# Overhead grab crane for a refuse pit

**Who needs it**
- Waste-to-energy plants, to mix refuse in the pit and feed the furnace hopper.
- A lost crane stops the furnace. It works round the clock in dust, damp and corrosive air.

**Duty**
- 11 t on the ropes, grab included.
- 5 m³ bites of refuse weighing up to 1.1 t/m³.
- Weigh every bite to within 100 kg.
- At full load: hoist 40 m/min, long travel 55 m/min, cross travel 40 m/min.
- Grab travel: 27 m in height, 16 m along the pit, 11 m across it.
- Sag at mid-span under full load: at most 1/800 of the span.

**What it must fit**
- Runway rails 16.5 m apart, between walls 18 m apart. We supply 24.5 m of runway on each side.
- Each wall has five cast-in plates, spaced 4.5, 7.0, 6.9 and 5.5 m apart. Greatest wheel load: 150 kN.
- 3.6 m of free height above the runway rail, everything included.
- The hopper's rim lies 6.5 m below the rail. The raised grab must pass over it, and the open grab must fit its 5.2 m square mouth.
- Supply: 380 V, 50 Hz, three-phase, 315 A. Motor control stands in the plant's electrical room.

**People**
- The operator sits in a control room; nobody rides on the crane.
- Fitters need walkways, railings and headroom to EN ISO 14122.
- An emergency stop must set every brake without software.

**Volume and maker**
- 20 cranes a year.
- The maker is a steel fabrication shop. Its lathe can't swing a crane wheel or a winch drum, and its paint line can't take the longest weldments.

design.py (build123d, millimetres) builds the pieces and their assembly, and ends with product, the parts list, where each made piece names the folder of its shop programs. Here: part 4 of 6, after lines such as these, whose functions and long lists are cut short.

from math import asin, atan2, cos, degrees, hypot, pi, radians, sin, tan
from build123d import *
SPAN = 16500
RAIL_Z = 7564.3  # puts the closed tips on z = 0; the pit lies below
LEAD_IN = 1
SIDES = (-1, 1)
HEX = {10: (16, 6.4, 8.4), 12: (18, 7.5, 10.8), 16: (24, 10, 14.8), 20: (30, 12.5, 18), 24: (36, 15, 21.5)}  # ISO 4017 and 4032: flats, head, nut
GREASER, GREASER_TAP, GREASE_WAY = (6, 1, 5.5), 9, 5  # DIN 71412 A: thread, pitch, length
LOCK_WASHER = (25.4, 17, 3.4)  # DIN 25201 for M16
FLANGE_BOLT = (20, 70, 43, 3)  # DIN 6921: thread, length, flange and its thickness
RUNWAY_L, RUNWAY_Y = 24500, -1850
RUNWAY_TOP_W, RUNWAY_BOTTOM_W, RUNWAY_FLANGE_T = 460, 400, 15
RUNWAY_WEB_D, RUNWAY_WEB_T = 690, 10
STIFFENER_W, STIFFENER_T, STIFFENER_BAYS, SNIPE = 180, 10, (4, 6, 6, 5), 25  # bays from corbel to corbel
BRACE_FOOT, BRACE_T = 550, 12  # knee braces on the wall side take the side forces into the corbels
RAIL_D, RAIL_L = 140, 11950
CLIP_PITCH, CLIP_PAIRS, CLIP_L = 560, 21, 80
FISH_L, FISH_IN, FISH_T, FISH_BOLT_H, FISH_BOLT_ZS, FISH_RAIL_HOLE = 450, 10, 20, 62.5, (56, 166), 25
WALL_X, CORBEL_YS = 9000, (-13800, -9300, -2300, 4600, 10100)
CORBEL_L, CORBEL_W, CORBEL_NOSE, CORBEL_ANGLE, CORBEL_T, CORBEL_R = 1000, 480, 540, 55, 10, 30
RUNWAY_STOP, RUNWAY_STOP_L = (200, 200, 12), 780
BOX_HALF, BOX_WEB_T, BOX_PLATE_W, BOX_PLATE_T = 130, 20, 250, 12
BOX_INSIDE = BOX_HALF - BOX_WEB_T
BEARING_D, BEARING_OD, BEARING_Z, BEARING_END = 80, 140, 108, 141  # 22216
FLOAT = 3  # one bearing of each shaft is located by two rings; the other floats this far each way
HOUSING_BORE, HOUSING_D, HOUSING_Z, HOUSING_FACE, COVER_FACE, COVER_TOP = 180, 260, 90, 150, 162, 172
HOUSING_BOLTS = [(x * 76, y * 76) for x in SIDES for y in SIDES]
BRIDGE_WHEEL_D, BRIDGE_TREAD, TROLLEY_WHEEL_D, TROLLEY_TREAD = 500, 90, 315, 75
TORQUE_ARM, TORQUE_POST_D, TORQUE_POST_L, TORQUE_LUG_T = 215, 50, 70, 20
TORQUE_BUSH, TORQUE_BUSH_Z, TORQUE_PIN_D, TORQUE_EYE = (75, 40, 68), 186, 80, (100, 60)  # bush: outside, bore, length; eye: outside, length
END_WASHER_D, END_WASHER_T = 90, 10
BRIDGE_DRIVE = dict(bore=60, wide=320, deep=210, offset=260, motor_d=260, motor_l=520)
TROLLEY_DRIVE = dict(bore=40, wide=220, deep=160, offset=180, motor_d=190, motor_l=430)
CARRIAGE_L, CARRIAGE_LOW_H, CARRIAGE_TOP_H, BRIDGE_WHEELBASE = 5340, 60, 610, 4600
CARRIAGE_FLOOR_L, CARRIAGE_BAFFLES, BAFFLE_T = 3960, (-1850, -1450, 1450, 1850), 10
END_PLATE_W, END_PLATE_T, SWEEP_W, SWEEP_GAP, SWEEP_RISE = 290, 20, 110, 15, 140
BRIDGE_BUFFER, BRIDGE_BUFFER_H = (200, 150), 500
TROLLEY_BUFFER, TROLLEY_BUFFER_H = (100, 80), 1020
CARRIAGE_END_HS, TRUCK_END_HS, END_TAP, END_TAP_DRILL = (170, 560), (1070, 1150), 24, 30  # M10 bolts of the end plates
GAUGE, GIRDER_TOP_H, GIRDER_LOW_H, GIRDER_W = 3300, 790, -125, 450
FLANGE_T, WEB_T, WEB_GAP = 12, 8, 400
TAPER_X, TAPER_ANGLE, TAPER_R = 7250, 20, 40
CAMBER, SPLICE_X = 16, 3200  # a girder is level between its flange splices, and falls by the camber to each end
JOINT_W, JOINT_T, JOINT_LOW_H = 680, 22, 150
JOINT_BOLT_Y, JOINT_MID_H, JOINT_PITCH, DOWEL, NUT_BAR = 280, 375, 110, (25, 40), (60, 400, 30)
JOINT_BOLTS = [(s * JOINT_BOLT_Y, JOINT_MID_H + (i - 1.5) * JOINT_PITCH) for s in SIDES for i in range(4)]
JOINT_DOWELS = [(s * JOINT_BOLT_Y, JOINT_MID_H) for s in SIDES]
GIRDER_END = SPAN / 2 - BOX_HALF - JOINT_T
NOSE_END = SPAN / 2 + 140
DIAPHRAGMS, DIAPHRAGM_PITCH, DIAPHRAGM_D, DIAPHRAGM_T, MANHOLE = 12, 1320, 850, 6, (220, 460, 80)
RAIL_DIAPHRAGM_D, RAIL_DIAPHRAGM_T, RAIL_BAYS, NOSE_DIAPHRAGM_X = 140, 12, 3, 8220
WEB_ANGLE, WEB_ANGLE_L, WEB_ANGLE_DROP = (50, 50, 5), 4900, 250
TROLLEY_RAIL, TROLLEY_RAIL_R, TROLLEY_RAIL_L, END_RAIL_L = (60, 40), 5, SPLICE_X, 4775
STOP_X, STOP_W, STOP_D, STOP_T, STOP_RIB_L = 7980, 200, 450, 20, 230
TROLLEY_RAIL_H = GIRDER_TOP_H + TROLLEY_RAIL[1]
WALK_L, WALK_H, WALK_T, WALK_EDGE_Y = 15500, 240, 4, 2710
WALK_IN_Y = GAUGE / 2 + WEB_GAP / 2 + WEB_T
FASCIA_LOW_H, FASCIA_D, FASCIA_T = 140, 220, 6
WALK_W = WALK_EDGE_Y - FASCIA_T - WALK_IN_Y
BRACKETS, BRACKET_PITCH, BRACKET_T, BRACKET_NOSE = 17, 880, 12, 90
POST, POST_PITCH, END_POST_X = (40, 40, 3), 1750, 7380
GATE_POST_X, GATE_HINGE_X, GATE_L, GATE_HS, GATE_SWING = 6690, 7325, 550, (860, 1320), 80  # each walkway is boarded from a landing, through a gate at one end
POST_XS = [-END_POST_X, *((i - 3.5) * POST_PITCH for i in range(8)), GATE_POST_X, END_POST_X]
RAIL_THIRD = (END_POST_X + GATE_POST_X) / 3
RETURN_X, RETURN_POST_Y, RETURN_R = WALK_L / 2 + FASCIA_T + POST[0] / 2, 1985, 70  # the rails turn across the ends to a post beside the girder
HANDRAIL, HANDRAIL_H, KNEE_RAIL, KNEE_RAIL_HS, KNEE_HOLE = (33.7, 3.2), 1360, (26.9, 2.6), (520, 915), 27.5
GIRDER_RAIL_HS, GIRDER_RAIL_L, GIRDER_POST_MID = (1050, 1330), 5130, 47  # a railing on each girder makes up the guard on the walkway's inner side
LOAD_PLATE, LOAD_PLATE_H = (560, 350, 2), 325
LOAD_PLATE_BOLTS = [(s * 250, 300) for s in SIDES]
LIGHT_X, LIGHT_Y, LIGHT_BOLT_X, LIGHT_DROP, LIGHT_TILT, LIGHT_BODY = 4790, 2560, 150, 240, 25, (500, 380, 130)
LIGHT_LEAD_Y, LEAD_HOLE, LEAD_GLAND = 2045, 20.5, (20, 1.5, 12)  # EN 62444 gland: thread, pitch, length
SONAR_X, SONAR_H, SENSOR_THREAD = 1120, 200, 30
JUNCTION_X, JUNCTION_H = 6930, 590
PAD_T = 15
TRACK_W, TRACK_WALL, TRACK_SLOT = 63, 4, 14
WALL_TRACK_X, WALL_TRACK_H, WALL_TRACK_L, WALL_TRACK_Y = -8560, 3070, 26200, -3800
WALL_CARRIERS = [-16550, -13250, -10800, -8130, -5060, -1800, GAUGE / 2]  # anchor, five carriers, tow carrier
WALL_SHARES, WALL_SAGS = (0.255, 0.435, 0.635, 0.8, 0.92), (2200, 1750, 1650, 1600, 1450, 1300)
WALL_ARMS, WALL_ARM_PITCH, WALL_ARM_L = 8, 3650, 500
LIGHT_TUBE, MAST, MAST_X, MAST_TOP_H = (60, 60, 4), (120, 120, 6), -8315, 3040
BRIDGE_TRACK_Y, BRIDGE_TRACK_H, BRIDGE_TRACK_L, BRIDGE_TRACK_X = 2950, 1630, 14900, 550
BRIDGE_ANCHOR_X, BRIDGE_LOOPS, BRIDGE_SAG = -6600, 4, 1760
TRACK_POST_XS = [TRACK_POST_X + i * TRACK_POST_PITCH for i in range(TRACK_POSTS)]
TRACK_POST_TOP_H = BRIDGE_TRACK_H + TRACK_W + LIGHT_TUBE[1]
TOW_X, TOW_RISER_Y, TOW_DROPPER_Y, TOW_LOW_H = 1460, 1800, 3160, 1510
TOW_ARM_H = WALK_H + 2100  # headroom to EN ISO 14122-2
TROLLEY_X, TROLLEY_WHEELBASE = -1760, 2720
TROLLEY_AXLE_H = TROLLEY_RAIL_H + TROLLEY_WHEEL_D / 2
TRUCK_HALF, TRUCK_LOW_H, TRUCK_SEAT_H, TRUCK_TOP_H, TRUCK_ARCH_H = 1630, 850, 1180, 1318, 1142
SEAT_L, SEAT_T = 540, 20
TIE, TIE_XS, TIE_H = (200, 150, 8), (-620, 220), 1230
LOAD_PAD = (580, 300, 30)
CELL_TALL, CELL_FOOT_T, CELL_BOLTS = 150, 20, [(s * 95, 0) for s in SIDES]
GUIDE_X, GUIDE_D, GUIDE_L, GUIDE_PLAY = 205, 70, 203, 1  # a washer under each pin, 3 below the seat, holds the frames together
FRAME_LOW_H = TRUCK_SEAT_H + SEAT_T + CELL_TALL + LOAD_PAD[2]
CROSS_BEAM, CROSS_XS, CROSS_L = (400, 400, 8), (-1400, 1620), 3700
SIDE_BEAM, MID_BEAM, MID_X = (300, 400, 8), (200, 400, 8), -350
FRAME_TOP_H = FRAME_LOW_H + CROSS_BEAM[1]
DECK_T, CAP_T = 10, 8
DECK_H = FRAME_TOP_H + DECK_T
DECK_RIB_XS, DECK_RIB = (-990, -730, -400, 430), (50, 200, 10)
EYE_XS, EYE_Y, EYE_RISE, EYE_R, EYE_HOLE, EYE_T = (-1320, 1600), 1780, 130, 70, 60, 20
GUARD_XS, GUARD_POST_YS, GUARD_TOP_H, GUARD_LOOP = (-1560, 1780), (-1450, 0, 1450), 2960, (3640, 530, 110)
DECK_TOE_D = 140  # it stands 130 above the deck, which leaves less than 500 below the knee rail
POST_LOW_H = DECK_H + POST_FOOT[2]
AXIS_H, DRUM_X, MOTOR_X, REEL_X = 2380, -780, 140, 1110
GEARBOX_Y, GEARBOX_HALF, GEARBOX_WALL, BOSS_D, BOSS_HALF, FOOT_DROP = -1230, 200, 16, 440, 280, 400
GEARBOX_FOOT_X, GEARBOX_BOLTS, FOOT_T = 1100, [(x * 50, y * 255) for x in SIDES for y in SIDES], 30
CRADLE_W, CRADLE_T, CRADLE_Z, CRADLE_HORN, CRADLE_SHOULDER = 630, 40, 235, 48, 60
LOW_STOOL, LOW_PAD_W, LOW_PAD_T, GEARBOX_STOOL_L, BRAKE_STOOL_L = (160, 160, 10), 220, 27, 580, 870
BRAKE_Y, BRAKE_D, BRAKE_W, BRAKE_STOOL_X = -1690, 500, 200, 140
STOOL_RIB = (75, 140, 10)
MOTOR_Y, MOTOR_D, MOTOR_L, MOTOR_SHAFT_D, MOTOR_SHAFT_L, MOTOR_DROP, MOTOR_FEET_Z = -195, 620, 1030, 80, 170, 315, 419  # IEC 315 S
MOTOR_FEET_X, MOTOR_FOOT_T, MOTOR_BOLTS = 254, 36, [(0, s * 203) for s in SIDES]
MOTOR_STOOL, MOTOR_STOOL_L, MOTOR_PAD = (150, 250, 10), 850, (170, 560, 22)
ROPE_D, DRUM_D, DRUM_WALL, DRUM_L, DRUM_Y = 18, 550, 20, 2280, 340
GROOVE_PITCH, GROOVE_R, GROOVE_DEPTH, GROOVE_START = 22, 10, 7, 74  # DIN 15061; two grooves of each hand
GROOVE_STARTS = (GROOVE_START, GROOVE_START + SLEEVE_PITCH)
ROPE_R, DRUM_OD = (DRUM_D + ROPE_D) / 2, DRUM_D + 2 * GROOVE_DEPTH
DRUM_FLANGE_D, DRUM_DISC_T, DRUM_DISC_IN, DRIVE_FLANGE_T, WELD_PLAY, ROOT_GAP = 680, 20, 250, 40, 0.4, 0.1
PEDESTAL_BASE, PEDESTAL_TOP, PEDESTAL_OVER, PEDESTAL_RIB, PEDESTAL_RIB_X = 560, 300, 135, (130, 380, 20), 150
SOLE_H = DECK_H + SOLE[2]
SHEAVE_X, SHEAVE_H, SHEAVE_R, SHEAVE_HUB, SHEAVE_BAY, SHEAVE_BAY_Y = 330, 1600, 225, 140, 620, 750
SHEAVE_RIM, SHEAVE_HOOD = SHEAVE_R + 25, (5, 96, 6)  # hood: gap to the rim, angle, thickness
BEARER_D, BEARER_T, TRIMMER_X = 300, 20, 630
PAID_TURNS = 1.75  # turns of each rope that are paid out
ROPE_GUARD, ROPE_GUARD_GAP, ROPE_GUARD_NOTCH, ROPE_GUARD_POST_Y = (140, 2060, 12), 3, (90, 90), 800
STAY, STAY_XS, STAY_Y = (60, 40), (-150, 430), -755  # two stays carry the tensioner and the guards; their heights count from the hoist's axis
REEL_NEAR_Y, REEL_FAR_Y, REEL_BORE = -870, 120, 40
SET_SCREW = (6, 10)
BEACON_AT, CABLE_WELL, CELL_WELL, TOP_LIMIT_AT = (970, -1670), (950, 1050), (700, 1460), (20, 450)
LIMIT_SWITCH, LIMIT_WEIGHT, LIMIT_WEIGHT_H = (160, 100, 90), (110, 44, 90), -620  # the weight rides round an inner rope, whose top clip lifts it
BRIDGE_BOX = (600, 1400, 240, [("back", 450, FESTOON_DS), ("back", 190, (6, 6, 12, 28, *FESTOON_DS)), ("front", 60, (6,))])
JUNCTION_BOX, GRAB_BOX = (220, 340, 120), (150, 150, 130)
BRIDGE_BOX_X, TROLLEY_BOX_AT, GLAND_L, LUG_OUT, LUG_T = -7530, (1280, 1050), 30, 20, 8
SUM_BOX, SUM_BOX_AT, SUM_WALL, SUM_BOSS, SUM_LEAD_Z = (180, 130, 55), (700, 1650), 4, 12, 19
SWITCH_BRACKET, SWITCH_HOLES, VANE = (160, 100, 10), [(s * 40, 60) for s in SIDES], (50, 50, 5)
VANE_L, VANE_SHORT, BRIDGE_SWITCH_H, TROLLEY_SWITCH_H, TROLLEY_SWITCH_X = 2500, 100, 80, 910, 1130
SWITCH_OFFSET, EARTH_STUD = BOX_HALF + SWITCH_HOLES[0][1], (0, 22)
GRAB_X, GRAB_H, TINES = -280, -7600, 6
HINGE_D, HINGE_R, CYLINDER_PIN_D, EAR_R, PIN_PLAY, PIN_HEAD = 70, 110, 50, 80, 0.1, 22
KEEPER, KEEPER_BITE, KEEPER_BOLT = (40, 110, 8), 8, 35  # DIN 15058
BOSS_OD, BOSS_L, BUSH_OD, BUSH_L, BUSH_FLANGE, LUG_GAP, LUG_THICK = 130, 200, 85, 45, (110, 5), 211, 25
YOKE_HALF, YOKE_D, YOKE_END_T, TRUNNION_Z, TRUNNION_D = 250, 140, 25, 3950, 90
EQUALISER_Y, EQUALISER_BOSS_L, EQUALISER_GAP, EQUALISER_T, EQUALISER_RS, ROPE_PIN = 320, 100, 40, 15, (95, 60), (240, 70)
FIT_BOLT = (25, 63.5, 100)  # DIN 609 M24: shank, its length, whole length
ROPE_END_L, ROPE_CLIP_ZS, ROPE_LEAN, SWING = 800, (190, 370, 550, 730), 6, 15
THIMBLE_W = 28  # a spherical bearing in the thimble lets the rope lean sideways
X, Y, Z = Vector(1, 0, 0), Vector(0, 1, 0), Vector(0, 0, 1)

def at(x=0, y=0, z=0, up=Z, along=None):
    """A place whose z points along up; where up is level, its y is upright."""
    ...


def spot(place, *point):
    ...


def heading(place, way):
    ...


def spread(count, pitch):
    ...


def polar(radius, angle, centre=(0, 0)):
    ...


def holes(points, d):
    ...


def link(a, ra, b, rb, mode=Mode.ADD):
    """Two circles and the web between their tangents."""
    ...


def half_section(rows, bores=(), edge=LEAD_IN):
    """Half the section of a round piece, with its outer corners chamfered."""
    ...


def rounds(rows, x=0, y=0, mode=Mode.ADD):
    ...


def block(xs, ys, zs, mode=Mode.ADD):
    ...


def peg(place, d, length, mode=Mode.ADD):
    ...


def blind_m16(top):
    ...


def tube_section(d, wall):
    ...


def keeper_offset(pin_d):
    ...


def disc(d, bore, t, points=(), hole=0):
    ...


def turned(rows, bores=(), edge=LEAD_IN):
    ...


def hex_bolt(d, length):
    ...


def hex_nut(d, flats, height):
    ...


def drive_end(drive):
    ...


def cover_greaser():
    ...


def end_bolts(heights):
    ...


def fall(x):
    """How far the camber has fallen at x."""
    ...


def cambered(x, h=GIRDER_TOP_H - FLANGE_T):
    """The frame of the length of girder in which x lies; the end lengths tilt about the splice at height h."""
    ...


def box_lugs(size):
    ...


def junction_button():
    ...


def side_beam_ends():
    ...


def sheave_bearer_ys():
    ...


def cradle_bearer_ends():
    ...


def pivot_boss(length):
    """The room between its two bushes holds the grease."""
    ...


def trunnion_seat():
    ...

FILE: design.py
def make_trunnion():
    shoulder, end = trunnion_seat()
    with BuildPart() as bar:
        revolve(half_section([(HINGE_D - PIN_PLAY, -end, -shoulder), (TRUNNION_D, -shoulder, shoulder), (HINGE_D - PIN_PLAY, shoulder, end)]), Axis.Z)
        with Locations(at(), at(up=-Z)):
            blind_m16(end)
    return bar.part


def make_equaliser_plate():
    x, z = ROPE_PIN
    with BuildPart() as plate:
        with BuildSketch():
            for s in SIDES:
                link((0, 0), EQUALISER_RS[0], (s * x, z), EQUALISER_RS[1])
            with Locations((0, z)):
                Rectangle(2 * x, 2 * EQUALISER_RS[1])
            holes([(0, 0)], BOSS_OD + WELD_PLAY)
            holes([(s * x, z) for s in SIDES], FIT_BOLT[0])
        extrude(amount=EQUALISER_T)
    return plate.part


def make_equaliser_boss():
    return pivot_boss(EQUALISER_BOSS_L)


def make_rope_eye():
    """The end of a hoist rope, turned back round a solid thimble."""
    with BuildPart() as eye:
        with BuildSketch(Plane.XZ):
            link((0, 0), 52, (ROPE_D / 2, 110), ROPE_D + 2)
        extrude(amount=THIMBLE_W / 2, both=True)
        for d, mode in ((36, Mode.ADD), (FIT_BOLT[0] + 2 * PIN_PLAY, Mode.SUBTRACT)):
            peg(at(y=0.5 - EQUALISER_GAP / 2, up=Y), d, EQUALISER_GAP - 1, mode)
        rounds([(ROPE_D, 100, ROPE_END_L)])
        rounds([(ROPE_D, 100, ROPE_END_L - 20)], ROPE_D + 0.5)
    return eye.part


def make_rope_clip():
    with BuildPart() as clip:
        block((-24, 0), (-34, 34), (-18, 18))  # saddle
        with BuildSketch():
            SlotOverall(90, 50)
            with Locations((-45, 0)):
                Rectangle(42, 24, mode=Mode.SUBTRACT)
        extrude(amount=6, both=True)  # U-bolt
        with BuildSketch(Plane.YZ.offset(-24)):
            with Locations(*((s * 20, 0) for s in SIDES)):
                RegularPolygon(12, 6)
        extrude(amount=-14)
        for x in (0, ROPE_D + 0.5):
            rounds([(ROPE_D, -20, 20)], x, mode=Mode.SUBTRACT)
    return clip.part


# ---------------------------------------------------------------- fasteners


def make_bolt_m10x25():
    return hex_bolt(10, 25)


def make_bolt_m10x40():
    return hex_bolt(10, 40)


def make_bolt_m12x20():
    return hex_bolt(12, 20)


def make_bolt_m12x25():
    return hex_bolt(12, 25)


def make_bolt_m12x40():
    return hex_bolt(12, 40)


def make_bolt_m16x40():
    return hex_bolt(16, 40)


def make_bolt_m16x50():
    return hex_bolt(16, 50)


def make_bolt_m16x60():
    return hex_bolt(16, 60)


def make_bolt_m16x120():
    return hex_bolt(16, 120)


def make_bolt_m20x50():
    return hex_bolt(20, 50)


def make_bolt_m20x90():
    return hex_bolt(20, 90)


def make_bolt_m24x60():
    return hex_bolt(24, 60)


def make_flange_bolt():
    d, length, flange, t = FLANGE_BOLT
    with BuildPart() as bolt:
        with Locations((0, 0, t)):
            add(hex_bolt(d, length + t))
        rounds([(flange, 0, t)])
    return bolt.part


def make_socket_screw():
    return turned([(12, -140, 0), (18, 0, 12)], edge=0.6)


def make_dowel():
    return turned([(DOWEL[0], 0, DOWEL[1])], edge=2.5)


def make_fit_bolt():
    shank, plain, length = FIT_BOLT
    with BuildPart() as bolt:
        add(hex_bolt(24, length))
        rounds([(shank, -plain, 0)])
    return bolt.part


def make_nut_m12():
    return hex_nut(12, *HEX[12][::2])


def make_nut_m20():
    return hex_nut(20, *HEX[20][::2])


def make_lock_nut_m24():
    with BuildPart() as nut:
        add(hex_nut(24, *HEX[24][::2]))
        extrude(tube_section(33, 4.5), amount=28.7)  # ISO 7040: the collar that holds the insert
    return nut.part


def make_lock_washer():
    return disc(*LOCK_WASHER)


def make_grease_nipple():
    with BuildPart() as nipple:
        revolve(half_section([(GREASER[0], -GREASER[2], 0), (4.5, 0, 6), (6.5, 6, 10)], edge=0.6), Axis.Z)
        with BuildSketch():
            RegularPolygon(3.5, 6, major_radius=False)
        extrude(amount=3)
    return nipple.part


def make_set_screw():
    return turned([(SET_SCREW[0], -SET_SCREW[1], 0)], edge=0.5)


def make_screw_m3x8():
    return turned([(3, -8, 0), (5.6, 0, 2.4)], edge=0.3)


def make_screw_m4x12():
    return turned([(4, -12, 0), (8, 0, 3.1)], edge=0.4)


# ---------------------------------------------------------------- assembly, in the order of the shop

places, bodies, joins, joints, couples, loops, stops, drives, cables = {}, {"runway": []}, [], [], [], [], [], [], []


class Stage:
    """A sub-assembly: it notes each copy's place, body and joins, and the way by which it comes in."""

    def __init__(self, name, body, frame):
        self.name, self.body, self.frame, self.steps = name, body, frame, []

    def within(self, frame, body=None):
        """The same sub-assembly, worked on in another frame."""
        view = Stage(self.name, body or self.body, self.frame * frame)
        view.steps = self.steps
        return view

    def copy(self, piece, place=Location(), body=None, **joined):
        places.setdefault(piece, []).append(self.frame * place)
        name = f"{piece}-{len(places[piece])}"
        bodies.setdefault(body or self.body, []).append(name)
        for kind, others in joined.items():
            joins.extend([name, other, kind] for other in ([others] if isinstance(others, str) else others))
        return name

    def step(self, names, way=Z, travel=300, **more):
        self.steps.append({"put": list(names), **(more or {"from": heading(self.frame, way), "travel": travel})})
        return names

    def put(self, piece, place=Location(), way=Z, travel=300, body=None, **joined):
        return self.step([self.copy(piece, place, body, **joined)], way, travel)[0]

    def put_all(self, piece, spots, way=Z, travel=300, body=None, **joined):
        return self.step([self.copy(piece, place, body, **joined) for place in spots], way, travel)

    def screw(self, piece, spots, body=None):
        return self.put_all(piece, spots, heading(spots[0], Z), 110, body)

    def take(self, other, way=Z, travel=1500, **more):
        self.steps.append({"group": other.name, "steps": other.steps})
        self.step([f"@{other.name}"], way, travel, **more)


def latest(piece, count):
    return [f"{piece}-{len(places[piece]) - i}" for i in reversed(range(count))]


def place_of(name):
    piece, _, number = name.rpartition("-")
    return places[piece][int(number) - 1]


def joint(name, kind, on, place, axis=Z, moves=None, **more):
    joints.append({"name": name, "type": kind, "on": on, "moves": moves or name, "at": place.position, "axis": heading(place, axis), **more})


CRANE = Pos(0, 0, RAIL_Z)
TROLLEY = CRANE * Pos(TROLLEY_X, 0, 0)
GRAB = TROLLEY * Pos(GRAB_X, DRUM_Y, GRAB_H)
FIRST_ROPE = "rope end 1"
HALF_TURN, OVER = Rot(0, 0, 180), Rot(0, 180, 0)
BRIDGE_REACH = RAIL_L - CARRIAGE_L / 2 - END_PLATE_T - BRIDGE_BUFFER[1]
TROLLEY_REACH = STOP_X - TRUCK_HALF - END_PLATE_T - TROLLEY_BUFFER[1]
BRIDGE_RANGE = [RUNWAY_Y + s * BRIDGE_REACH for s in SIDES]
TROLLEY_RANGE = [s * TROLLEY_REACH - TROLLEY_X for s in SIDES]


def turned_to(side):
    return HALF_TURN if side > 0 else Location()


def corbel(side, y):
    bracket = Stage(f"corbel {side:+d} at {y}", "runway", CRANE * Pos(side * WALL_X, y, -RAIL_D - RUNWAY_WEB_D - 3 * RUNWAY_FLANGE_T) * turned_to(side))
    top = bracket.put("Corbel top", at(CORBEL_L / 2))
    sides = bracket.put_all("Corbel side", [at(y=s * (CORBEL_W + CORBEL_T) / 2 + CORBEL_T / 2, up=-Y) for s in SIDES], -Z, weld=top)
    bracket.put("Corbel soffit", at(CORBEL_L - CORBEL_T, up=-X, along=-Z), -Z, 1300, weld=sides)
    return bracket


def vane(stage, end, reach, flange):
    """Entering a vane slows the travel to a creep, and leaving it stops the travel short of the buffer."""
    stage.put("Switch vane", at(end * (reach - VANE_SHORT - VANE_L / 2) - VANE_L / 2, VANE[0] / 2, VANE[1], X, -Y), weld=flange)


def runway_beam(side):
    """Its y points to the middle of the hall."""
    beam = Stage(f"runway beam {side:+d}", "runway", CRANE * at(side * SPAN / 2, RUNWAY_Y, -RAIL_D, along=Y * side))
    middle, corbels = -RUNWAY_FLANGE_T - RUNWAY_WEB_D / 2, latest("Corbel top", len(CORBEL_YS))
    bottom = beam.put("Runway bottom flange", at(z=2 * middle), weld=corbels)
    web = beam.put("Runway web", at(0, RUNWAY_WEB_T / 2, middle, -Y), weld=bottom)
    top = beam.put("Runway top flange", at(z=-RUNWAY_FLANGE_T), weld=web)
    stop_walls = [s * (RAIL_L + RUNWAY_STOP[0] / 2) + x for s in SIDES for x in spread(2, RUNWAY_STOP[0] - RUNWAY_STOP[2])]
    seats = [side * (y - RUNWAY_Y) for y in CORBEL_YS]
    bays = [a + (b - a) * i / count for a, b, count in zip(seats, seats[1:], STIFFENER_BAYS) for i in range(count)]
    for s, xs in zip(SIDES, (stop_walls, stop_walls + bays[1:])):
        beam.put_all("Runway stiffener", [at(x - s * STIFFENER_T / 2, s * RUNWAY_WEB_T / 2, middle, X * s) for x in xs], Y * s, weld=web)
    for x, seat in zip(seats, corbels):
        beam.put_all("Runway brace", [at(x + u + BRACE_T / 2, -RUNWAY_WEB_T / 2, middle, -X) for u in spread(2, CORBEL_W + CORBEL_T)], -Y, weld=[web, top, seat])
    rails = [beam.put("Runway rail", at(up=X * s)) for s in SIDES]
    for s in SIDES:
        beam.put("Fishplate", at(up=X * s), Y * s)
    for s, piece in zip(SIDES, ("Bolt M20x90", "Nut M20")):
        beam.screw(piece, [at(t * x, -s * (FISH_IN + FISH_T), FISH_BOLT_H, Y * -s) for t in SIDES for x in FISH_BOLT_ZS])
    for s, rail in zip(SIDES, rails):
        beam.put_all("Rail clip", [at(s * RAIL_L / 2 + x, up=X * t) for x in spread(CLIP_PAIRS, CLIP_PITCH) for t in SIDES], weld=top, clamp=rail)
    beam.put_all("Runway stop", [at(s * side * (RAIL_L + RUNWAY_STOP[0] / 2)) for s in SIDES], weld=top)
    if side < 0:
        for s in SIDES:
            vane(beam.within(at(y=SWITCH_OFFSET)), s, BRIDGE_REACH, top)
    return beam


def festoon(stage, track, frame, runs, shares, axis, towing):
    """An anchor, carriers that the cable draws along, and the tow carrier; all are run in from the track's end."""
    stage.put("Festoon anchor", frame * Pos(runs[0], 0, 0), heading(frame, -X), 800, clamp=track)
    carriers = []
    for i, (run, share) in enumerate(zip(runs[1:], (*shares, 1)), 1):
        name = f"{axis} carrier {i}"
        carriers.append(stage.copy("Cable carrier", frame * Pos(run, 0, 0), name))
        joint(name, "slide", stage.body, place_of(carriers[-1]), X, range=[share * end for end in towing])
        couples.append({"follows": name, "drive": axis, "ratio": share, "cable": True})  # each carrier really waits until its tow rope is drawn out or the next one pushes it
    stage.step(carriers, heading(frame, X), WALL_TRACK_L)


def wall_festoon():
    line = Stage("wall festoon", "runway", CRANE)
    frame, top = at(WALL_TRACK_X, 0, WALL_TRACK_H, along=Y), WALL_TRACK_H + TRACK_W + LIGHT_TUBE[1] / 2
    track = line.put("Wall track", frame * Pos(WALL_TRACK_Y, 0, 0))
    line.put_all("Wall arm", [at(-WALL_X, WALL_TRACK_Y + y, top, X) for y in spread(WALL_ARMS, WALL_ARM_PITCH)], weld=track)
    festoon(line, track, frame, WALL_CARRIERS, WALL_SHARES, "bridge", BRIDGE_RANGE)
    return line


def greaser(stage, place):
    stage.put("Grease nipple", place, heading(place, Z), 15)


def end_washer(stage):
    """It keeps a hub, bush or frame on its shaft, under a wedge-locked bolt."""
    stage.put("End washer", travel=60)
    stage.put("Lock washer", at(z=END_WASHER_T), travel=60)
    stage.screw("Bolt M16x40", [at(z=END_WASHER_T + LOCK_WASHER[2])])

def bearing_unit(stage, shaft, body, through=False, locating=True):
    """Housing, seal, bearing, circlip and cover, on the +z side of the stage's frame. The outer ring is a push fit."""
    unit = Stage(f"bearing unit {len(places.get('Bearing housing', ())) + 1}", stage.body, stage.frame)
    housing = unit.put("Bearing housing")
    unit.put("Inner seal", at(z=HOUSING_Z + LEAD_IN), -Z, 60, press=housing)
    if locating:
        unit.put("Locating ring", at(z=BEARING_Z - FLOAT), travel=80)
    unit.step([unit.copy("Bearing outer ring"), unit.copy("Bearing inner ring", body=body, press=shaft)], Z, 80)
    stage.take(unit, Z, 320)
    stage.put("Circlip", at(z=BEARING_END), travel=280, body=body, snap=shaft)
    if locating:
        stage.put("Locating ring", at(z=BEARING_END), travel=280)
    cover = stage.put("Open cover" if through else "Blind cover", travel=280)
    if through:
        stage.put("Outer seal", at(z=COVER_TOP - LEAD_IN, up=-Z), travel=260, press=cover)
    stage.screw("Bolt M16x50", [at(x, y, COVER_FACE) for x, y in HOUSING_BOLTS])
    greaser(stage, cover_greaser())


def wheel_set(stage, axis, number, driven, end):
    """It rolls in through the open end of its box, which lies toward +x (1) or -x (-1)."""
    kind, body = axis.capitalize(), f"{axis} wheel {number}"
    unit = Stage(f"{body} set", body, stage.frame)
    axle = unit.put(f"{kind} drive axle" if driven else "Idle axle")
    unit.put("Wheel key", way=X, travel=40, press=axle)
    wheel = unit.put(f"{kind} wheel", travel=500, press=axle)
    unit.put("Axle spacer", travel=400)
    stage.take(unit, X * end, 700)
    bearing_unit(stage, axle, body, driven)
    bearing_unit(stage.within(OVER), axle, body, locating=False)
    joint(body, "hinge", axis, stage.frame)
    here = stage.frame.position
    piece, length = ("Runway rail", RAIL_L) if axis == "bridge" else ("Trolley rail", TROLLEY_RAIL_L)
    rail = min(range(len(places[piece])), key=lambda i: (spot(places[piece][i], 0, 0, length / 2) - here).length)
    couples.append({"follows": body, "drive": axis, "between": [wheel, f"{piece}-{rail + 1}"], "friction": True})  # weight presses it on; it rolls with the travel over every length of rail
    if driven:
        stage.put(f"{kind} drive key", way=X, travel=40, body=body, press=axle)
        case, _ = stage.step([stage.copy(f"{kind} gearmotor"), stage.copy(f"{kind} gearmotor output", body=body)], Z, 260)
        end_washer(stage.within(at(z=drive_end(BRIDGE_DRIVE if axis == "bridge" else TROLLEY_DRIVE)), body))
        eye = stage.within(at(-end * TORQUE_ARM, 0, TORQUE_BUSH_Z))
        eye.put("Torque bush", travel=100, press=case)
        end_washer(eye.within(at(z=TORQUE_BUSH[2])))


def torque_pin(stage, web, end):
    stage.put("Torque pin", at(-end * TORQUE_ARM), travel=100, weld=web)


def box_end(stage, plate, bolt_hs, buffer, buffer_h):
    """With this plate off, the wheel rolls out along the rail."""
    stage.put(plate)
    stage.screw("Bolt M10x40", [at(x, h, END_PLATE_T) for x, h in end_bolts(bolt_hs)])
    stage.screw(buffer, [at(0, buffer_h, END_PLATE_T)])


def travel_switches(stage):
    """Two switches read the vanes, and their order tells the direction. The bracket also carries its frame's earth stud."""
    stage.screw("Proximity switch", [at(x, y, 0, -Z) for x, y in SWITCH_HOLES])
    stage.screw("Sensor nut", [at(x, y, SWITCH_BRACKET[2]) for x, y in SWITCH_HOLES])
    stage.screw("Bolt M12x25", [at(*EARTH_STUD, 0, -Z)])
    stage.screw("Nut M12", [at(*EARTH_STUD, SWITCH_BRACKET[2])])


def bolted_box(stage, piece, size, place):
    name = stage.put(piece, place, heading(place, Z))
    stage.screw("Bolt M12x20", [place * Pos(x, 0, LUG_T) for x in box_lugs(size)])
    return name


def end_carriage(side):
    """Its x points to the middle of the bridge."""
    box = Stage(f"end carriage {side:+d}", "bridge", CRANE * Pos(side * SPAN / 2, 0, 0) * turned_to(side))
    middle, near = (CARRIAGE_LOW_H + CARRIAGE_TOP_H) / 2, side
    inner = box.put("Carriage web", at(BOX_INSIDE, up=X))
    box.put_all("Nut bar", [at(BOX_INSIDE, s * GAUGE / 2 + y, h, -X) for s in SIDES for y, h in JOINT_DOWELS], -X, weld=inner)
    top = box.put("Carriage top", at(z=CARRIAGE_TOP_H - BOX_PLATE_T, along=Y), weld=inner)
    baffles = box.put_all("Carriage baffle", [at(0, y + BAFFLE_T / 2, middle, -Y) for y in CARRIAGE_BAFFLES], -X, weld=[top, inner])
    outer = box.put("Carriage web", at(-BOX_INSIDE, up=-X), -X, weld=[top, *baffles])
    box.put("Carriage floor", at(z=CARRIAGE_LOW_H, along=Y), -Z, weld=[inner, outer])
    wheels = {s: box.within(at(0, s * BRIDGE_WHEELBASE / 2, BRIDGE_WHEEL_D / 2, X)) for s in (near, -near)}
    torque_pin(wheels[near], inner, near)
    if side < 0:
        switches = box.within(at(BOX_HALF, 0, BRIDGE_SWITCH_H, along=-Y))
        switches.put("Switch bracket", way=Y, weld=inner)
        travel_switches(switches)
    for i, (s, wheel) in enumerate(wheels.items(), 2 + side):
        wheel_set(wheel, "bridge", i, driven=s == near, end=s)
        box_end(box.within(at(y=s * CARRIAGE_L / 2, up=Y * s)), "Carriage end plate", CARRIAGE_END_HS, "Bridge buffer", BRIDGE_BUFFER_H)
    return box


def girder(side):
    """Welded upside down on its top flange, on trestles that give the camber. Its walkway lies toward -y."""
    def flange_at(x):
        return tops[(x > SPLICE_X) - (x < -SPLICE_X)]

    box = Stage(f"girder {side:+d}", "bridge", CRANE * turned_to(side))
    beam, under, rail = box.within(at(y=-GAUGE / 2)), GIRDER_TOP_H - FLANGE_T, (GIRDER_TOP_H + TROLLEY_RAIL_H) / 2
    tops = {0: beam.put("Girder middle flange", at(z=under))}
    for s in SIDES:
        tops[s] = beam.put("Girder top flange", cambered(s * NOSE_END) * at(s * (SPLICE_X + NOSE_END) / 2, 0, under), X * s, weld=tops[0])
    diaphragms = beam.step([beam.copy("Diaphragm", cambered(x) * at(x - DIAPHRAGM_T / 2, 0, under, X), weld=flange_at(x)) for x in spread(DIAPHRAGMS, DIAPHRAGM_PITCH)], -Z)
    between = [x for i, x in enumerate(spread(RAIL_BAYS * DIAPHRAGMS + 2, DIAPHRAGM_PITCH / RAIL_BAYS), 1) if i % RAIL_BAYS]
    beam.step([beam.copy("Rail diaphragm", cambered(x) * at(x - RAIL_DIAPHRAGM_T / 2, 0, under, X), weld=flange_at(x)) for x in (-NOSE_DIAPHRAGM_X, *between, NOSE_DIAPHRAGM_X)], -Z)
    webs = []
    for s in SIDES:
        panel = Stage(f"web {side:+d} {s:+d}", "bridge", beam.frame * turned_to(s))
        webs.append(panel.put("Girder web", at(y=-WEB_GAP / 2, up=-Y), weld=[*tops.values(), *diaphragms]))
        for x in spread(3, WEB_ANGLE_L):
            panel.put("Web stiffener", at(x - WEB_ANGLE_L / 2, -WEB_GAP / 2, under - WEB_ANGLE_DROP - fall(TAPER_X) / 2, X), Y, weld=webs[-1])
        beam.take(panel, Y * s, 300)
    bottom = beam.put("Girder middle flange", at(z=GIRDER_LOW_H), -Z, weld=webs)
    for s in SIDES:
        end, top = beam.within(turned_to(s * side)), tops[-s * side]
        end.put("Girder bottom flange", cambered(NOSE_END, GIRDER_LOW_H) * at(SPLICE_X, 0, GIRDER_LOW_H), -Z, 400, weld=[*webs, bottom])
        end.put("Trolley rail", at(0, 0, rail, X), weld=tops[0])
        end.put("Trolley end rail", cambered(NOSE_END) * at(SPLICE_X, 0, rail, X), weld=top)
        end.put("Girder seat", at((GIRDER_END + NOSE_END) / 2, 0, CARRIAGE_TOP_H), X, 400, weld=webs)
        end.put("Girder joint plate", at(GIRDER_END, up=X), X, 400, weld=webs)
        end.put("Girder cap", at(NOSE_END, 0, (CARRIAGE_TOP_H + GIRDER_TOP_H - CAMBER) / 2, X), X, weld=webs)
        stop = end.put("Trolley stop", at(STOP_X, 0, GIRDER_TOP_H - fall(STOP_X), X), weld=top)
        end.put("Stop rib", at(STOP_X + STOP_T, STOP_T / 2, GIRDER_TOP_H - fall(STOP_X + STOP_T), -Y), travel=500, weld=[top, stop])
    if side > 0:
        for s in SIDES:
            vane(box.within(HALF_TURN * cambered(s * NOSE_END) * at(TROLLEY_SWITCH_X, GAUGE / 2 - SWITCH_OFFSET, GIRDER_TOP_H)), s, TROLLEY_REACH, tops[-s])
    walkway(box, webs[0], "Near" if side < 0 else "Far")
    return box


def walkway(stage, web, which):
    brackets = stage.put_all("Walkway bracket", [at(x + BRACKET_T / 2, -WALK_IN_Y, WALK_H - WALK_T, -X) for x in spread(BRACKETS, BRACKET_PITCH)], -Y, weld=web)
    deck = stage.put(f"{which} walkway", at(0, -WALK_IN_Y - WALK_W / 2, WALK_H - WALK_T), -Y, 1000, weld=[web, *brackets])  # its paint is sanded against slipping
    tied = [-END_POST_X, END_POST_X, *([-x for x in TRACK_POST_XS] if which == "Far" else [GATE_POST_X])]
    stage.put_all("Walkway tie", [at(x - BRACKET_T / 2, -WALK_IN_Y - WALK_W / 2, WALK_H - WALK_T - BRACKET_NOSE / 2, X) for x in tied], -Y, 1000, weld=deck)
    board = stage.put(f"{which} toe board", at(0, FASCIA_T - WALK_EDGE_Y, FASCIA_LOW_H + FASCIA_D / 2, -Y), -Y, weld=deck)
    ends = [stage.put("End toe board", at(s * WALK_L / 2, -(WALK_IN_Y + WALK_EDGE_Y) / 2, FASCIA_LOW_H + FASCIA_D / 2, X * s), weld=[deck, board]) for s in SIDES]
    post, plugs = railing(stage, board, ends, which == "Near")
    if which == "Near":
        near_fittings(stage, web)
    else:
        bridge_festoon(stage.within(HALF_TURN), board)
    name, place = f"{which.lower()} gate", at(GATE_HINGE_X, -WALK_EDGE_Y - POST[1] / 2)
    pair = stage.step([stage.copy("Gate hinge", place, weld=post), stage.copy("Gate leaf", place, name)], -Y, 100)
    joint(name, "hinge", "bridge", stage.frame * place, -Z, range=[0, GATE_SWING], holds_by=pair)
    for rail, place in plugs:
        stage.put("Handrail plug" if place.position.Z > KNEE_RAIL_HS[1] else "Knee rail plug", place, heading(place, Z), 40, press=rail)
    girder_railing(stage, web)


def girder_railing(stage, web):
    """A diaphragm backs each post. The knee rails are threaded through the posts, and the handrails lie on top."""
    line, count, rails = -WALK_IN_Y - GIRDER_POST_MID, DIAPHRAGMS // 3, []
    # every post is welded to the web; the seams at both ends of each length of railing are listed
    posts = stage.step([stage.copy("Girder post", at(x + BRACKET_T / 2, -WALK_IN_Y, up=-X), weld=[web] if i % count in (0, count - 1) else []) for i, x in enumerate(spread(DIAPHRAGMS, DIAPHRAGM_PITCH))], -Y)
    for i in range(3):
        for piece, h, way, travel in zip(("Girder knee rail", "Girder handrail"), GIRDER_RAIL_HS, (X, Z), (WALK_L, 300)):
            rails.append(stage.put(piece, at((i - 1.5) * GIRDER_RAIL_L, line, h, X), way, travel, weld=posts[count * i:count * (i + 1)]))
    for s, pair in zip(SIDES, (rails[:2], rails[-2:])):
        for piece, rail, h in zip(("Knee rail plug", "Handrail plug"), pair, GIRDER_RAIL_HS):
            stage.put(piece, at(s * 1.5 * GIRDER_RAIL_L, line, h, X * s), X * s, 40, press=rail)


def railing(stage, board, end_boards, motors):
    """Rails along the edge and round both ends. It gives the post that the gate hangs on, and the open ends of its tubes."""
    line, start, heights = -WALK_EDGE_Y - POST[1] / 2, END_POST_X - POST[0] / 2, (*KNEE_RAIL_HS, HANDRAIL_H)
    posts = dict(zip(POST_XS[1:-1], stage.put_all("Railing post", [at(x, line, FASCIA_LOW_H) for x in POST_XS[1:-1]], -Y, weld=board)))
    for x in (i * RAIL_THIRD - start for i in range(3)):
        held = [post for post_x, post in posts.items() if 0 < post_x - x < RAIL_THIRD]
        rails = [*stage.put_all("Knee rail", [at(x, line, h, X) for h in KNEE_RAIL_HS], X, WALK_L, weld=held), stage.put("Handrail", at(x, line, HANDRAIL_H, X), weld=held)]
    plugs = [(rail, at(GATE_POST_X + POST[0] / 2, line, h, X)) for rail, h in zip(rails, heights)]
    for s, end_board in zip(SIDES, end_boards):
        end = Stage(f"{stage.name} railing end {s:+d}", "bridge", stage.frame)
        post = end.put("Railing post", at(s * END_POST_X, line, FASCIA_LOW_H), weld=board)
        if motors:
            plugs.append((end.put("Knee rail stub", at(s * start, line, heights[0], X * s), X * s, weld=post), at(s * RETURN_X, line, heights[0], X * s)))
        knees = end.put_all("End knee rail", [at(s * start, line, h, Z * s, X * s) for h in KNEE_RAIL_HS[motors:]], X * s, weld=post)
        inner = end.put("Railing post", at(s * RETURN_X, -RETURN_POST_Y, FASCIA_LOW_H, along=Y), Y, weld=[end_board, *knees])
        top = end.put("End handrail", at(s * start, line, HANDRAIL_H, Z * s, X * s), weld=[post, inner])
        stage.take(end, path=[heading(stage.frame, way) for way in (X * s * 100, Y * -1000)])
        plugs += [(rail, at(s * RETURN_X, POST[1] / 2 - RETURN_POST_Y, h, Y)) for rail, h in zip((*knees, top), heights[motors:])]
    return post, [*plugs, (top, at(start, line, HANDRAIL_H, -X))]


def near_fittings(stage, web):
    pads = [at(s * JUNCTION_X, -WALK_IN_Y, JUNCTION_H, -Y) for s in SIDES]
    stage.put_all("Junction pad", pads, -Y, weld=web)
    for pad in pads:
        bolted_box(stage, "Junction box", JUNCTION_BOX, pad * Pos(0, 0, PAD_T))
        stage.screw("Stop button", [pad * Pos(0, 0, PAD_T) * junction_button()])
    xs = [s * x for s in SIDES for x in (LIGHT_X, SONAR_X)]
    stage.screw("Cable gland", [at(x, -LIGHT_LEAD_Y, WALK_H) for x in xs])
    stage.screw("Gland nut", [at(x, -LIGHT_LEAD_Y, WALK_H - WALK_T, -Z) for x in xs])
    stage.put("Load plate", at(0, -WALK_EDGE_Y, LOAD_PLATE_H, -Y), -Y)
    stage.screw("Bolt M12x25", [at(x, -WALK_EDGE_Y - LOAD_PLATE[2], h, -Y) for x, h in LOAD_PLATE_BOLTS])
    stage.screw("Nut M12", [at(x, FASCIA_T - WALK_EDGE_Y, h, Y) for x, h in LOAD_PLATE_BOLTS])
    stage.put_all("Floodlight", [at(s * LIGHT_X, -LIGHT_Y, WALK_H - WALK_T) for s in SIDES], -Z, 500)
    xs = [s * LIGHT_X + t * LIGHT_BOLT_X for s in SIDES for t in SIDES]
    stage.screw("Bolt M12x25", [at(x, -LIGHT_Y, WALK_H) for x in xs])
    stage.step([stage.copy("Nut M12", at(x, -LIGHT_Y, WALK_H - WALK_T - 6, -Z)) for x in xs], path=[Z * -20, Y * 400, Z * -600])
    stage.screw("Ultrasonic sensor", [at(s * SONAR_X, -WALK_EDGE_Y, SONAR_H, -Y) for s in SIDES])
    stage.screw("Sensor nut", [at(s * SONAR_X, FASCIA_T - WALK_EDGE_Y, SONAR_H, Y) for s in SIDES])


def bridge_carriers():
    tow = TROLLEY_X + TOW_X
    return [BRIDGE_ANCHOR_X + (tow - BRIDGE_ANCHOR_X) * i / BRIDGE_LOOPS for i in range(BRIDGE_LOOPS + 1)]


def bridge_festoon(stage, board):
    xs, tube = TRACK_POST_XS, LIGHT_TUBE[0]
    posts = stage.step([stage.copy("Track post" if i else "Anchor post", at(x, WALK_EDGE_Y - FASCIA_T - tube / 2, WALK_H), weld=board) for i, x in enumerate(xs)], travel=1200)
    arms = stage.step([stage.copy("Track arm", at(x, WALK_EDGE_Y - FASCIA_T, TRACK_POST_TOP_H - tube / 2, Y), weld=post) for x, post in zip(xs, posts)], Y)
    frame = at(0, BRIDGE_TRACK_Y, BRIDGE_TRACK_H)
    track = stage.put("Bridge track", frame * Pos(BRIDGE_TRACK_X, 0, 0), Y, weld=arms)
    festoon(stage, track, frame, bridge_carriers(), [i / BRIDGE_LOOPS for i in range(1, BRIDGE_LOOPS)], "trolley", TROLLEY_RANGE)


def bridge():
    whole = Stage("bridge frame", "bridge", CRANE)
    for side in SIDES:
        whole.take(girder(side))
        whole.take(end_carriage(side), X * side)
    for i, s in enumerate(SIDES, 1):
        for j, t in enumerate(SIDES):  # the dowels are reamed in when the bridge has been set square
            dowels = [at(s * (GIRDER_END + JOINT_T + BOX_WEB_T), t * GAUGE / 2 + y, h, X * -s) for y, h in JOINT_DOWELS]
            whole.put_all("Dowel", dowels, X * -s, 60, press=f"Girder joint plate-{i + 2 * j}")
        whole.screw("Flange bolt", [at(s * GIRDER_END, t * GAUGE / 2 + y, h, X * -s) for t in SIDES for y, h in JOINT_BOLTS])
    whole.put("Tow mast", at(MAST_X, GAUGE / 2, GIRDER_TOP_H - fall(MAST_X + MAST[0] / 2)), -X, weld=latest("Girder top flange", 1))
    place = at(BRIDGE_BOX_X, WALK_IN_Y + WALK_W / 2, WALK_H, along=Y)
    whole.put("Bridge cabinet", place, travel=1300)
    whole.screw("Bolt M12x25", [place * Pos(x, 0, LUG_T) for x in box_lugs(BRIDGE_BOX)])
    whole.screw("Nut M12", [place * at(x, 0, -WALK_T, -Z) for x in box_lugs(BRIDGE_BOX)])
    whole.screw("Stop button", [place * Pos(0, 0, BRIDGE_BOX[1])])
    return whole


def truck(side):
    """One side of the lower trolley frame, without its two wheels; the left one is driven."""
    box = Stage(f"truck {side:+d}", "trolley", TROLLEY * Pos(0, side * GAUGE / 2, 0))
    top = box.put("Truck top", at(z=TRUCK_TOP_H))
    webs = [box.put("Truck web", at(y=s * BOX_INSIDE, up=Y * s), Y * s, weld=top) for s in (side, -side)]
    box.put("Truck floor", at(z=TRUCK_ARCH_H - BOX_PLATE_T), -Z, 400, weld=webs)
    for s in SIDES:
        box.put("Load cell seat", at(s * TROLLEY_WHEELBASE / 2, 0, TRUCK_SEAT_H, along=X * s), weld=webs)
    torque_pin(box.within(at(-TROLLEY_WHEELBASE / 2, 0, TROLLEY_AXLE_H, Y * -side)), webs[1], -side)
    return box


def cell_places(h):
    return [at(s * TROLLEY_WHEELBASE / 2, t * GAUGE / 2, h, along=X * s) for t in SIDES for s in SIDES]


def lower_frame():
    frame = Stage("lower trolley frame", "trolley", TROLLEY)
    frame.take(truck(-1))
    frame.put_all("Truck tie", [at(x, BOX_HALF - GAUGE / 2, TIE_H, Y) for x in TIE_XS], Y, weld=["Truck web-2", "Truck web-4"])
    frame.take(truck(1), Y, 300)
    switches = frame.within(at(TROLLEY_SWITCH_X, GAUGE / 2 - BOX_HALF, TROLLEY_SWITCH_H, along=-X))
    switches.put("Switch bracket", way=Y, weld="Truck web-4")
    travel_switches(switches)
    for i, (t, s) in enumerate(((t, s) for t in SIDES for s in SIDES), 1):
        wheel_set(frame.within(at(s * TROLLEY_WHEELBASE / 2, t * GAUGE / 2, TROLLEY_AXLE_H, Y * -t)), "trolley", i, driven=s < 0, end=s * t)
        box_end(frame.within(at(s * TRUCK_HALF, t * GAUGE / 2, 0, X * s)), "Truck end plate", TRUCK_END_HS, "Trolley buffer", TROLLEY_BUFFER_H)
    seats = [at(*place.position, along=X if place.position.Y < 0 else -X) for place in cell_places(TRUCK_SEAT_H + SEAT_T)]
    frame.put_all("Load cell", seats)
    frame.screw("Bolt M16x40", [seat * Pos(x, y, CELL_FOOT_T) for seat in seats for x, y in CELL_BOLTS])
    return frame


def kept(stage, piece, place, d, travel, way=X, before=()):
    """A pin, pushed in along the place's z, and its keeper plate on the place's +x side."""
    stage.step([stage.copy(piece, place)], path=[heading(stage.frame * place, Z * travel), *before])
    stage.put("Keeper plate", place * Pos(keeper_offset(d), 0, 0), heading(place, way), 30 if way == X else 120)
    stage.put_all("Bolt M12x20", [place * Pos(keeper_offset(d), s * KEEPER_BOLT, KEEPER[2]) for s in SIDES], heading(place, Z), 40)


GEARBOX_AT = at(DRUM_X, GEARBOX_Y, AXIS_H, -Y)
BRAKE_AT = at(MOTOR_X, BRAKE_Y, AXIS_H, -Y)
MOTOR_AT = at(MOTOR_X, MOTOR_Y, AXIS_H, Y)
DRUM_AT = at(DRUM_X, DRUM_Y, AXIS_H, Y, Z)
DRUM_TAIL = at(DRUM_X, DRUM_Y + DRUM_L / 2 + DRUM_DISC_T, AXIS_H, Y)
REEL_NEAR, REEL_FAR = at(REEL_X, REEL_NEAR_Y, AXIS_H, -Y), at(REEL_X, REEL_FAR_Y, AXIS_H, Y)
LUG_DOWN = Rot(0, 0, -90)


def rope_y(start, hand):
    """Where a rope leaves its groove."""
    return DRUM_Y + hand * (start + PAID_TURNS * GROOVE_PITCH)


def cradle_places():
    return [GEARBOX_AT * Pos(0, 0, z) for z in (CRADLE_Z, -CRADLE_Z - CRADLE_T)]


def limit_switch_at(h):
    """Plumb over the point where the first rope passes through the weight."""
    top = Vector(DRUM_X - ROPE_R, rope_y(GROOVE_START, -1), AXIS_H)
    x, z = polar(ROPE_END_L, 90 + ROPE_LEAN, (-ROPE_PIN[0], ROPE_PIN[1]))
    end = Vector(GRAB_X + x, DRUM_Y - EQUALISER_Y, GRAB_H + TRUNNION_Z + z)
    weight = top + (end - top) * (LIMIT_WEIGHT_H + LIMIT_WEIGHT[2] / 2 - top.Z) / (end.Z - top.Z)
    return at(weight.X, weight.Y, h, -Z, -Y)


def footed(stage, piece, points, deck):
    feet = stage.put_all("Post foot", [at(x, y, DECK_H) for x, y in points], weld=deck)
    return stage.step([stage.copy(piece, at(x, y, POST_LOW_H), weld=foot) for (x, y), foot in zip(points, feet)])


def bearers(frame, inner, crosses):
    """They carry the sheaves, the motor, and the gearbox's foot and inner cradle."""
    def edge_on(y, x=0, drop=0):
        return at(x, y + BEARER_T / 2, FRAME_TOP_H - drop, -Y)

    first, short, *others = sheave_bearer_ys()
    sheaves = frame.put_all("Sheave bearer", [edge_on(y) for y in (first, *others)], travel=400, weld=[inner, crosses[1]])
    foot = frame.put("Deck bearer", edge_on(GEARBOX_Y), travel=400, weld=[inner, crosses[1]])
    trimmer = frame.put("Bearer trimmer", at(TRIMMER_X, first + SHEAVE_BAY_Y, FRAME_TOP_H - BEARER_D / 2, X), travel=400, weld=sheaves[:2])
    sheaves.insert(1, frame.put("Short bearer", edge_on(short), travel=400, weld=[inner, trimmer]))
    for s, pair in zip(SIDES, (sheaves[:2], sheaves[2:])):
        frame.put("Sheave hood", at(SHEAVE_X, DRUM_Y + s * SHEAVE_BAY_Y, SHEAVE_H + SHEAVE_RIM + SHEAVE_HOOD[0] + SHEAVE_HOOD[2], -Z) * Pos(-SNIPE, 0, 0), travel=400, weld=pair)
    place = edge_on(GEARBOX_Y + CRADLE_Z + CRADLE_T / 2, sum(cradle_bearer_ends()) / 2, BEARER_D / 2)
    return [foot, frame.put("Cradle bearer", place, travel=400, weld=[inner, crosses[0]])]


def upper_frame():
    frame = Stage("upper trolley frame", "trolley", TROLLEY)
    middle, (left, _) = (FRAME_LOW_H + FRAME_TOP_H) / 2, side_beam_ends()
    inner = frame.put("Middle beam", at(MID_X, (SIDE_BEAM[0] - GAUGE) / 2, middle, Y))
    sides = [frame.put("Side beam", at(left, s * GAUGE / 2, middle, X), Y * s, weld=inner) for s in SIDES]
    crosses = [frame.put("Cross beam", at(x, -CROSS_L / 2, middle, Y), X * s, weld=sides) for s, x in zip(SIDES, CROSS_XS)]
    for s, beam in zip(SIDES, sides):
        frame.step([frame.copy("Beam cap", at(x, s * CROSS_L / 2, middle, Y * s), weld=cross) for x, cross in zip(CROSS_XS, crosses)], Y * s)
        frame.put_all("Deck rib", [at(x + s * DECK_RIB[2] / 2, s * (GAUGE + SIDE_BEAM[0]) / 2, FRAME_TOP_H, X * -s, Y * s) for x in DECK_RIB_XS], Y * s, weld=beam)
    bays = [DRUM_Y + s * SHEAVE_BAY_Y for s in SIDES]
    under = bearers(frame, inner, crosses)
    for i, place in enumerate(cell_places(FRAME_LOW_H - LOAD_PAD[2])):
        pad = frame.put("Load pad", place, -Z, weld=[sides[i // 2], crosses[i % 2]], rests=f"Load cell-{i + 1}")
        frame.put("Guide pin", place * at(GUIDE_X, 0, LOAD_PAD[2], -Z), -Z, weld=pad)
    deck = frame.put("Trolley deck", at(z=FRAME_TOP_H), weld=[*sides, *crosses, *under])
    machine_seats(frame, deck)
    for s, x in zip(SIDES, GUARD_XS):
        posts = footed(frame, "Guard post", [(x, y) for y in GUARD_POST_YS], deck)
        for t in SIDES:
            frame.put("Guard rail", at(x + s * (POST[0] + HANDRAIL[0]) / 2, 0, GUARD_TOP_H, along=Y * t), X * s, weld=[posts[1], posts[1 + t]])
        frame.put("Deck toe board", at(CROSS_XS[s > 0] + s * CROSS_BEAM[0] / 2, 0, FRAME_TOP_H + DECK_TOE_D / 2, X * s), X * s, weld=deck)
    frame.put_all("Lifting eye", [at(x, s * EYE_Y + EYE_T / 2, DECK_H, -Y) for x in EYE_XS for s in SIDES], weld=deck)
    tube = LIGHT_TUBE[0]
    riser = frame.put("Tow riser", at(TOW_X, TOW_RISER_Y, DECK_H), weld=deck)
    arm = frame.put("Tow arm", at(TOW_X, TOW_RISER_Y - tube / 2, TOW_ARM_H + tube / 2, Y), weld=riser)
    frame.put("Tow dropper", at(TOW_X, TOW_DROPPER_Y, TOW_LOW_H), -Z, weld=arm)
    for i, (s, y) in enumerate(zip(SIDES, bays), 1):
        place, room = at(SHEAVE_X, rope_y(GROOVE_STARTS[1], s), SHEAVE_H, Y), (SHEAVE_BAY - SHEAVE_HUB) / 2
        frame.put("Rope sheave", place, -Z, 700, f"sheave {i}")
        kept(frame, "Sheave pin", at(SHEAVE_X, y - s * (SHEAVE_BAY / 2 + BEARER_T), SHEAVE_H, Y * -s, Z), HINGE_D, 700, Y, [Z * -700])
        joint(f"sheave {i}", "turn-slide", "trolley", TROLLEY * place, range=[y + t * room - place.position.Y for t in SIDES])  # its rope turns it and draws it along the pin
    frame.put("Ultrasonic sensor", at(*TOP_LIMIT_AT, FRAME_TOP_H, -Z), -Z, 700)
    frame.screw("Sensor nut", [at(*TOP_LIMIT_AT, DECK_H)])
    return frame


def machine_seats(frame, deck):
    frame.put_all("Gearbox cradle", cradle_places(), weld=deck)
    low, foot, brake = DECK_H + LOW_STOOL[1] / 2, DRUM_X + GEARBOX_FOOT_X, MOTOR_X + BRAKE_STOOL_X
    stool = frame.put("Gearbox stool", at(foot, GEARBOX_Y - GEARBOX_STOOL_L / 2, low, Y), weld=deck)
    frame.put("Gearbox pad", at(foot, GEARBOX_Y, DECK_H + LOW_STOOL[1]), weld=stool)
    stool = frame.put("Brake stool", at(brake - BRAKE_STOOL_L / 2, BRAKE_Y, low, X), weld=deck)
    pad = frame.put("Brake pad", at(brake, BRAKE_Y, DECK_H + LOW_STOOL[1]), weld=stool)
    frame.put("Stool rib", at(DECK_RIB_XS[-1] - STOOL_RIB[2] / 2, BRAKE_Y - LOW_STOOL[0] / 2, DECK_H + LOW_STOOL[1], X, -Y), -Y, weld=[stool, pad])
    for s in SIDES:
        x, y = MOTOR_X + s * MOTOR_FEET_X, MOTOR_Y + MOTOR_FEET_Z
        stool = frame.put("Motor stool", at(x, DRUM_Y - MOTOR_STOOL_L / 2, DECK_H + MOTOR_STOOL[1] / 2, Y), weld=deck)
        frame.put("Motor pad", at(x, y, DECK_H + MOTOR_STOOL[1]), weld=stool)
    sole = frame.put("Pedestal sole", at(DRUM_X, GAUGE / 2, DECK_H), weld=deck)
    for place, piece, base, floor in ((DRUM_TAIL, "Drum pedestal", sole, SOLE_H), (REEL_NEAR, "Pedestal", deck, DECK_H), (REEL_FAR, "Pedestal", deck, DECK_H)):
        seat = frame.within(place)
        pedestal = seat.put(piece, at(z=BOX_INSIDE), Y, weld=base)
        seat.put_all("Pedestal rib", [at(s * PEDESTAL_RIB_X + PEDESTAL_RIB[2] / 2, floor - AXIS_H, BOX_HALF, -X, Z) for s in SIDES], Y, weld=[base, pedestal])
        if place is not REEL_FAR:
            seat.within(LUG_DOWN).put("Torque post", at(TORQUE_ARM, 0, BOX_HALF), travel=100, weld=pedestal)
    edge = DRUM_X - ROPE_R - ROPE_D / 2 - ROPE_GUARD_GAP
    posts = footed(frame, "Rope guard post", [(edge - ROPE_GUARD[0] + LIGHT_TUBE[0] / 2 + CAP_T, DRUM_Y + s * ROPE_GUARD_POST_Y) for s in SIDES], deck)
    frame.put("Rope guard", at(edge, DRUM_Y, AXIS_H - ROPE_GUARD[2] / 2), weld=posts)
    frame.put_all("Chain guard pad", guard_feet(DECK_H), weld=deck)
    frame.put_all("Guard stay", [at(x, STAY_Y, AXIS_H) for x in STAY_XS], weld=deck)
    frame.put("Junction pad", limit_switch_at(FRAME_TOP_H), -Z, 500, weld=deck)
    frame.put("Cabinet pad", at(*TROLLEY_BOX_AT, DECK_H, along=-Y), weld=deck)
    frame.put_all("Junction pad", [at(*BEACON_AT, DECK_H, along=Y), at(*SUM_BOX_AT, DECK_H)], weld=deck)
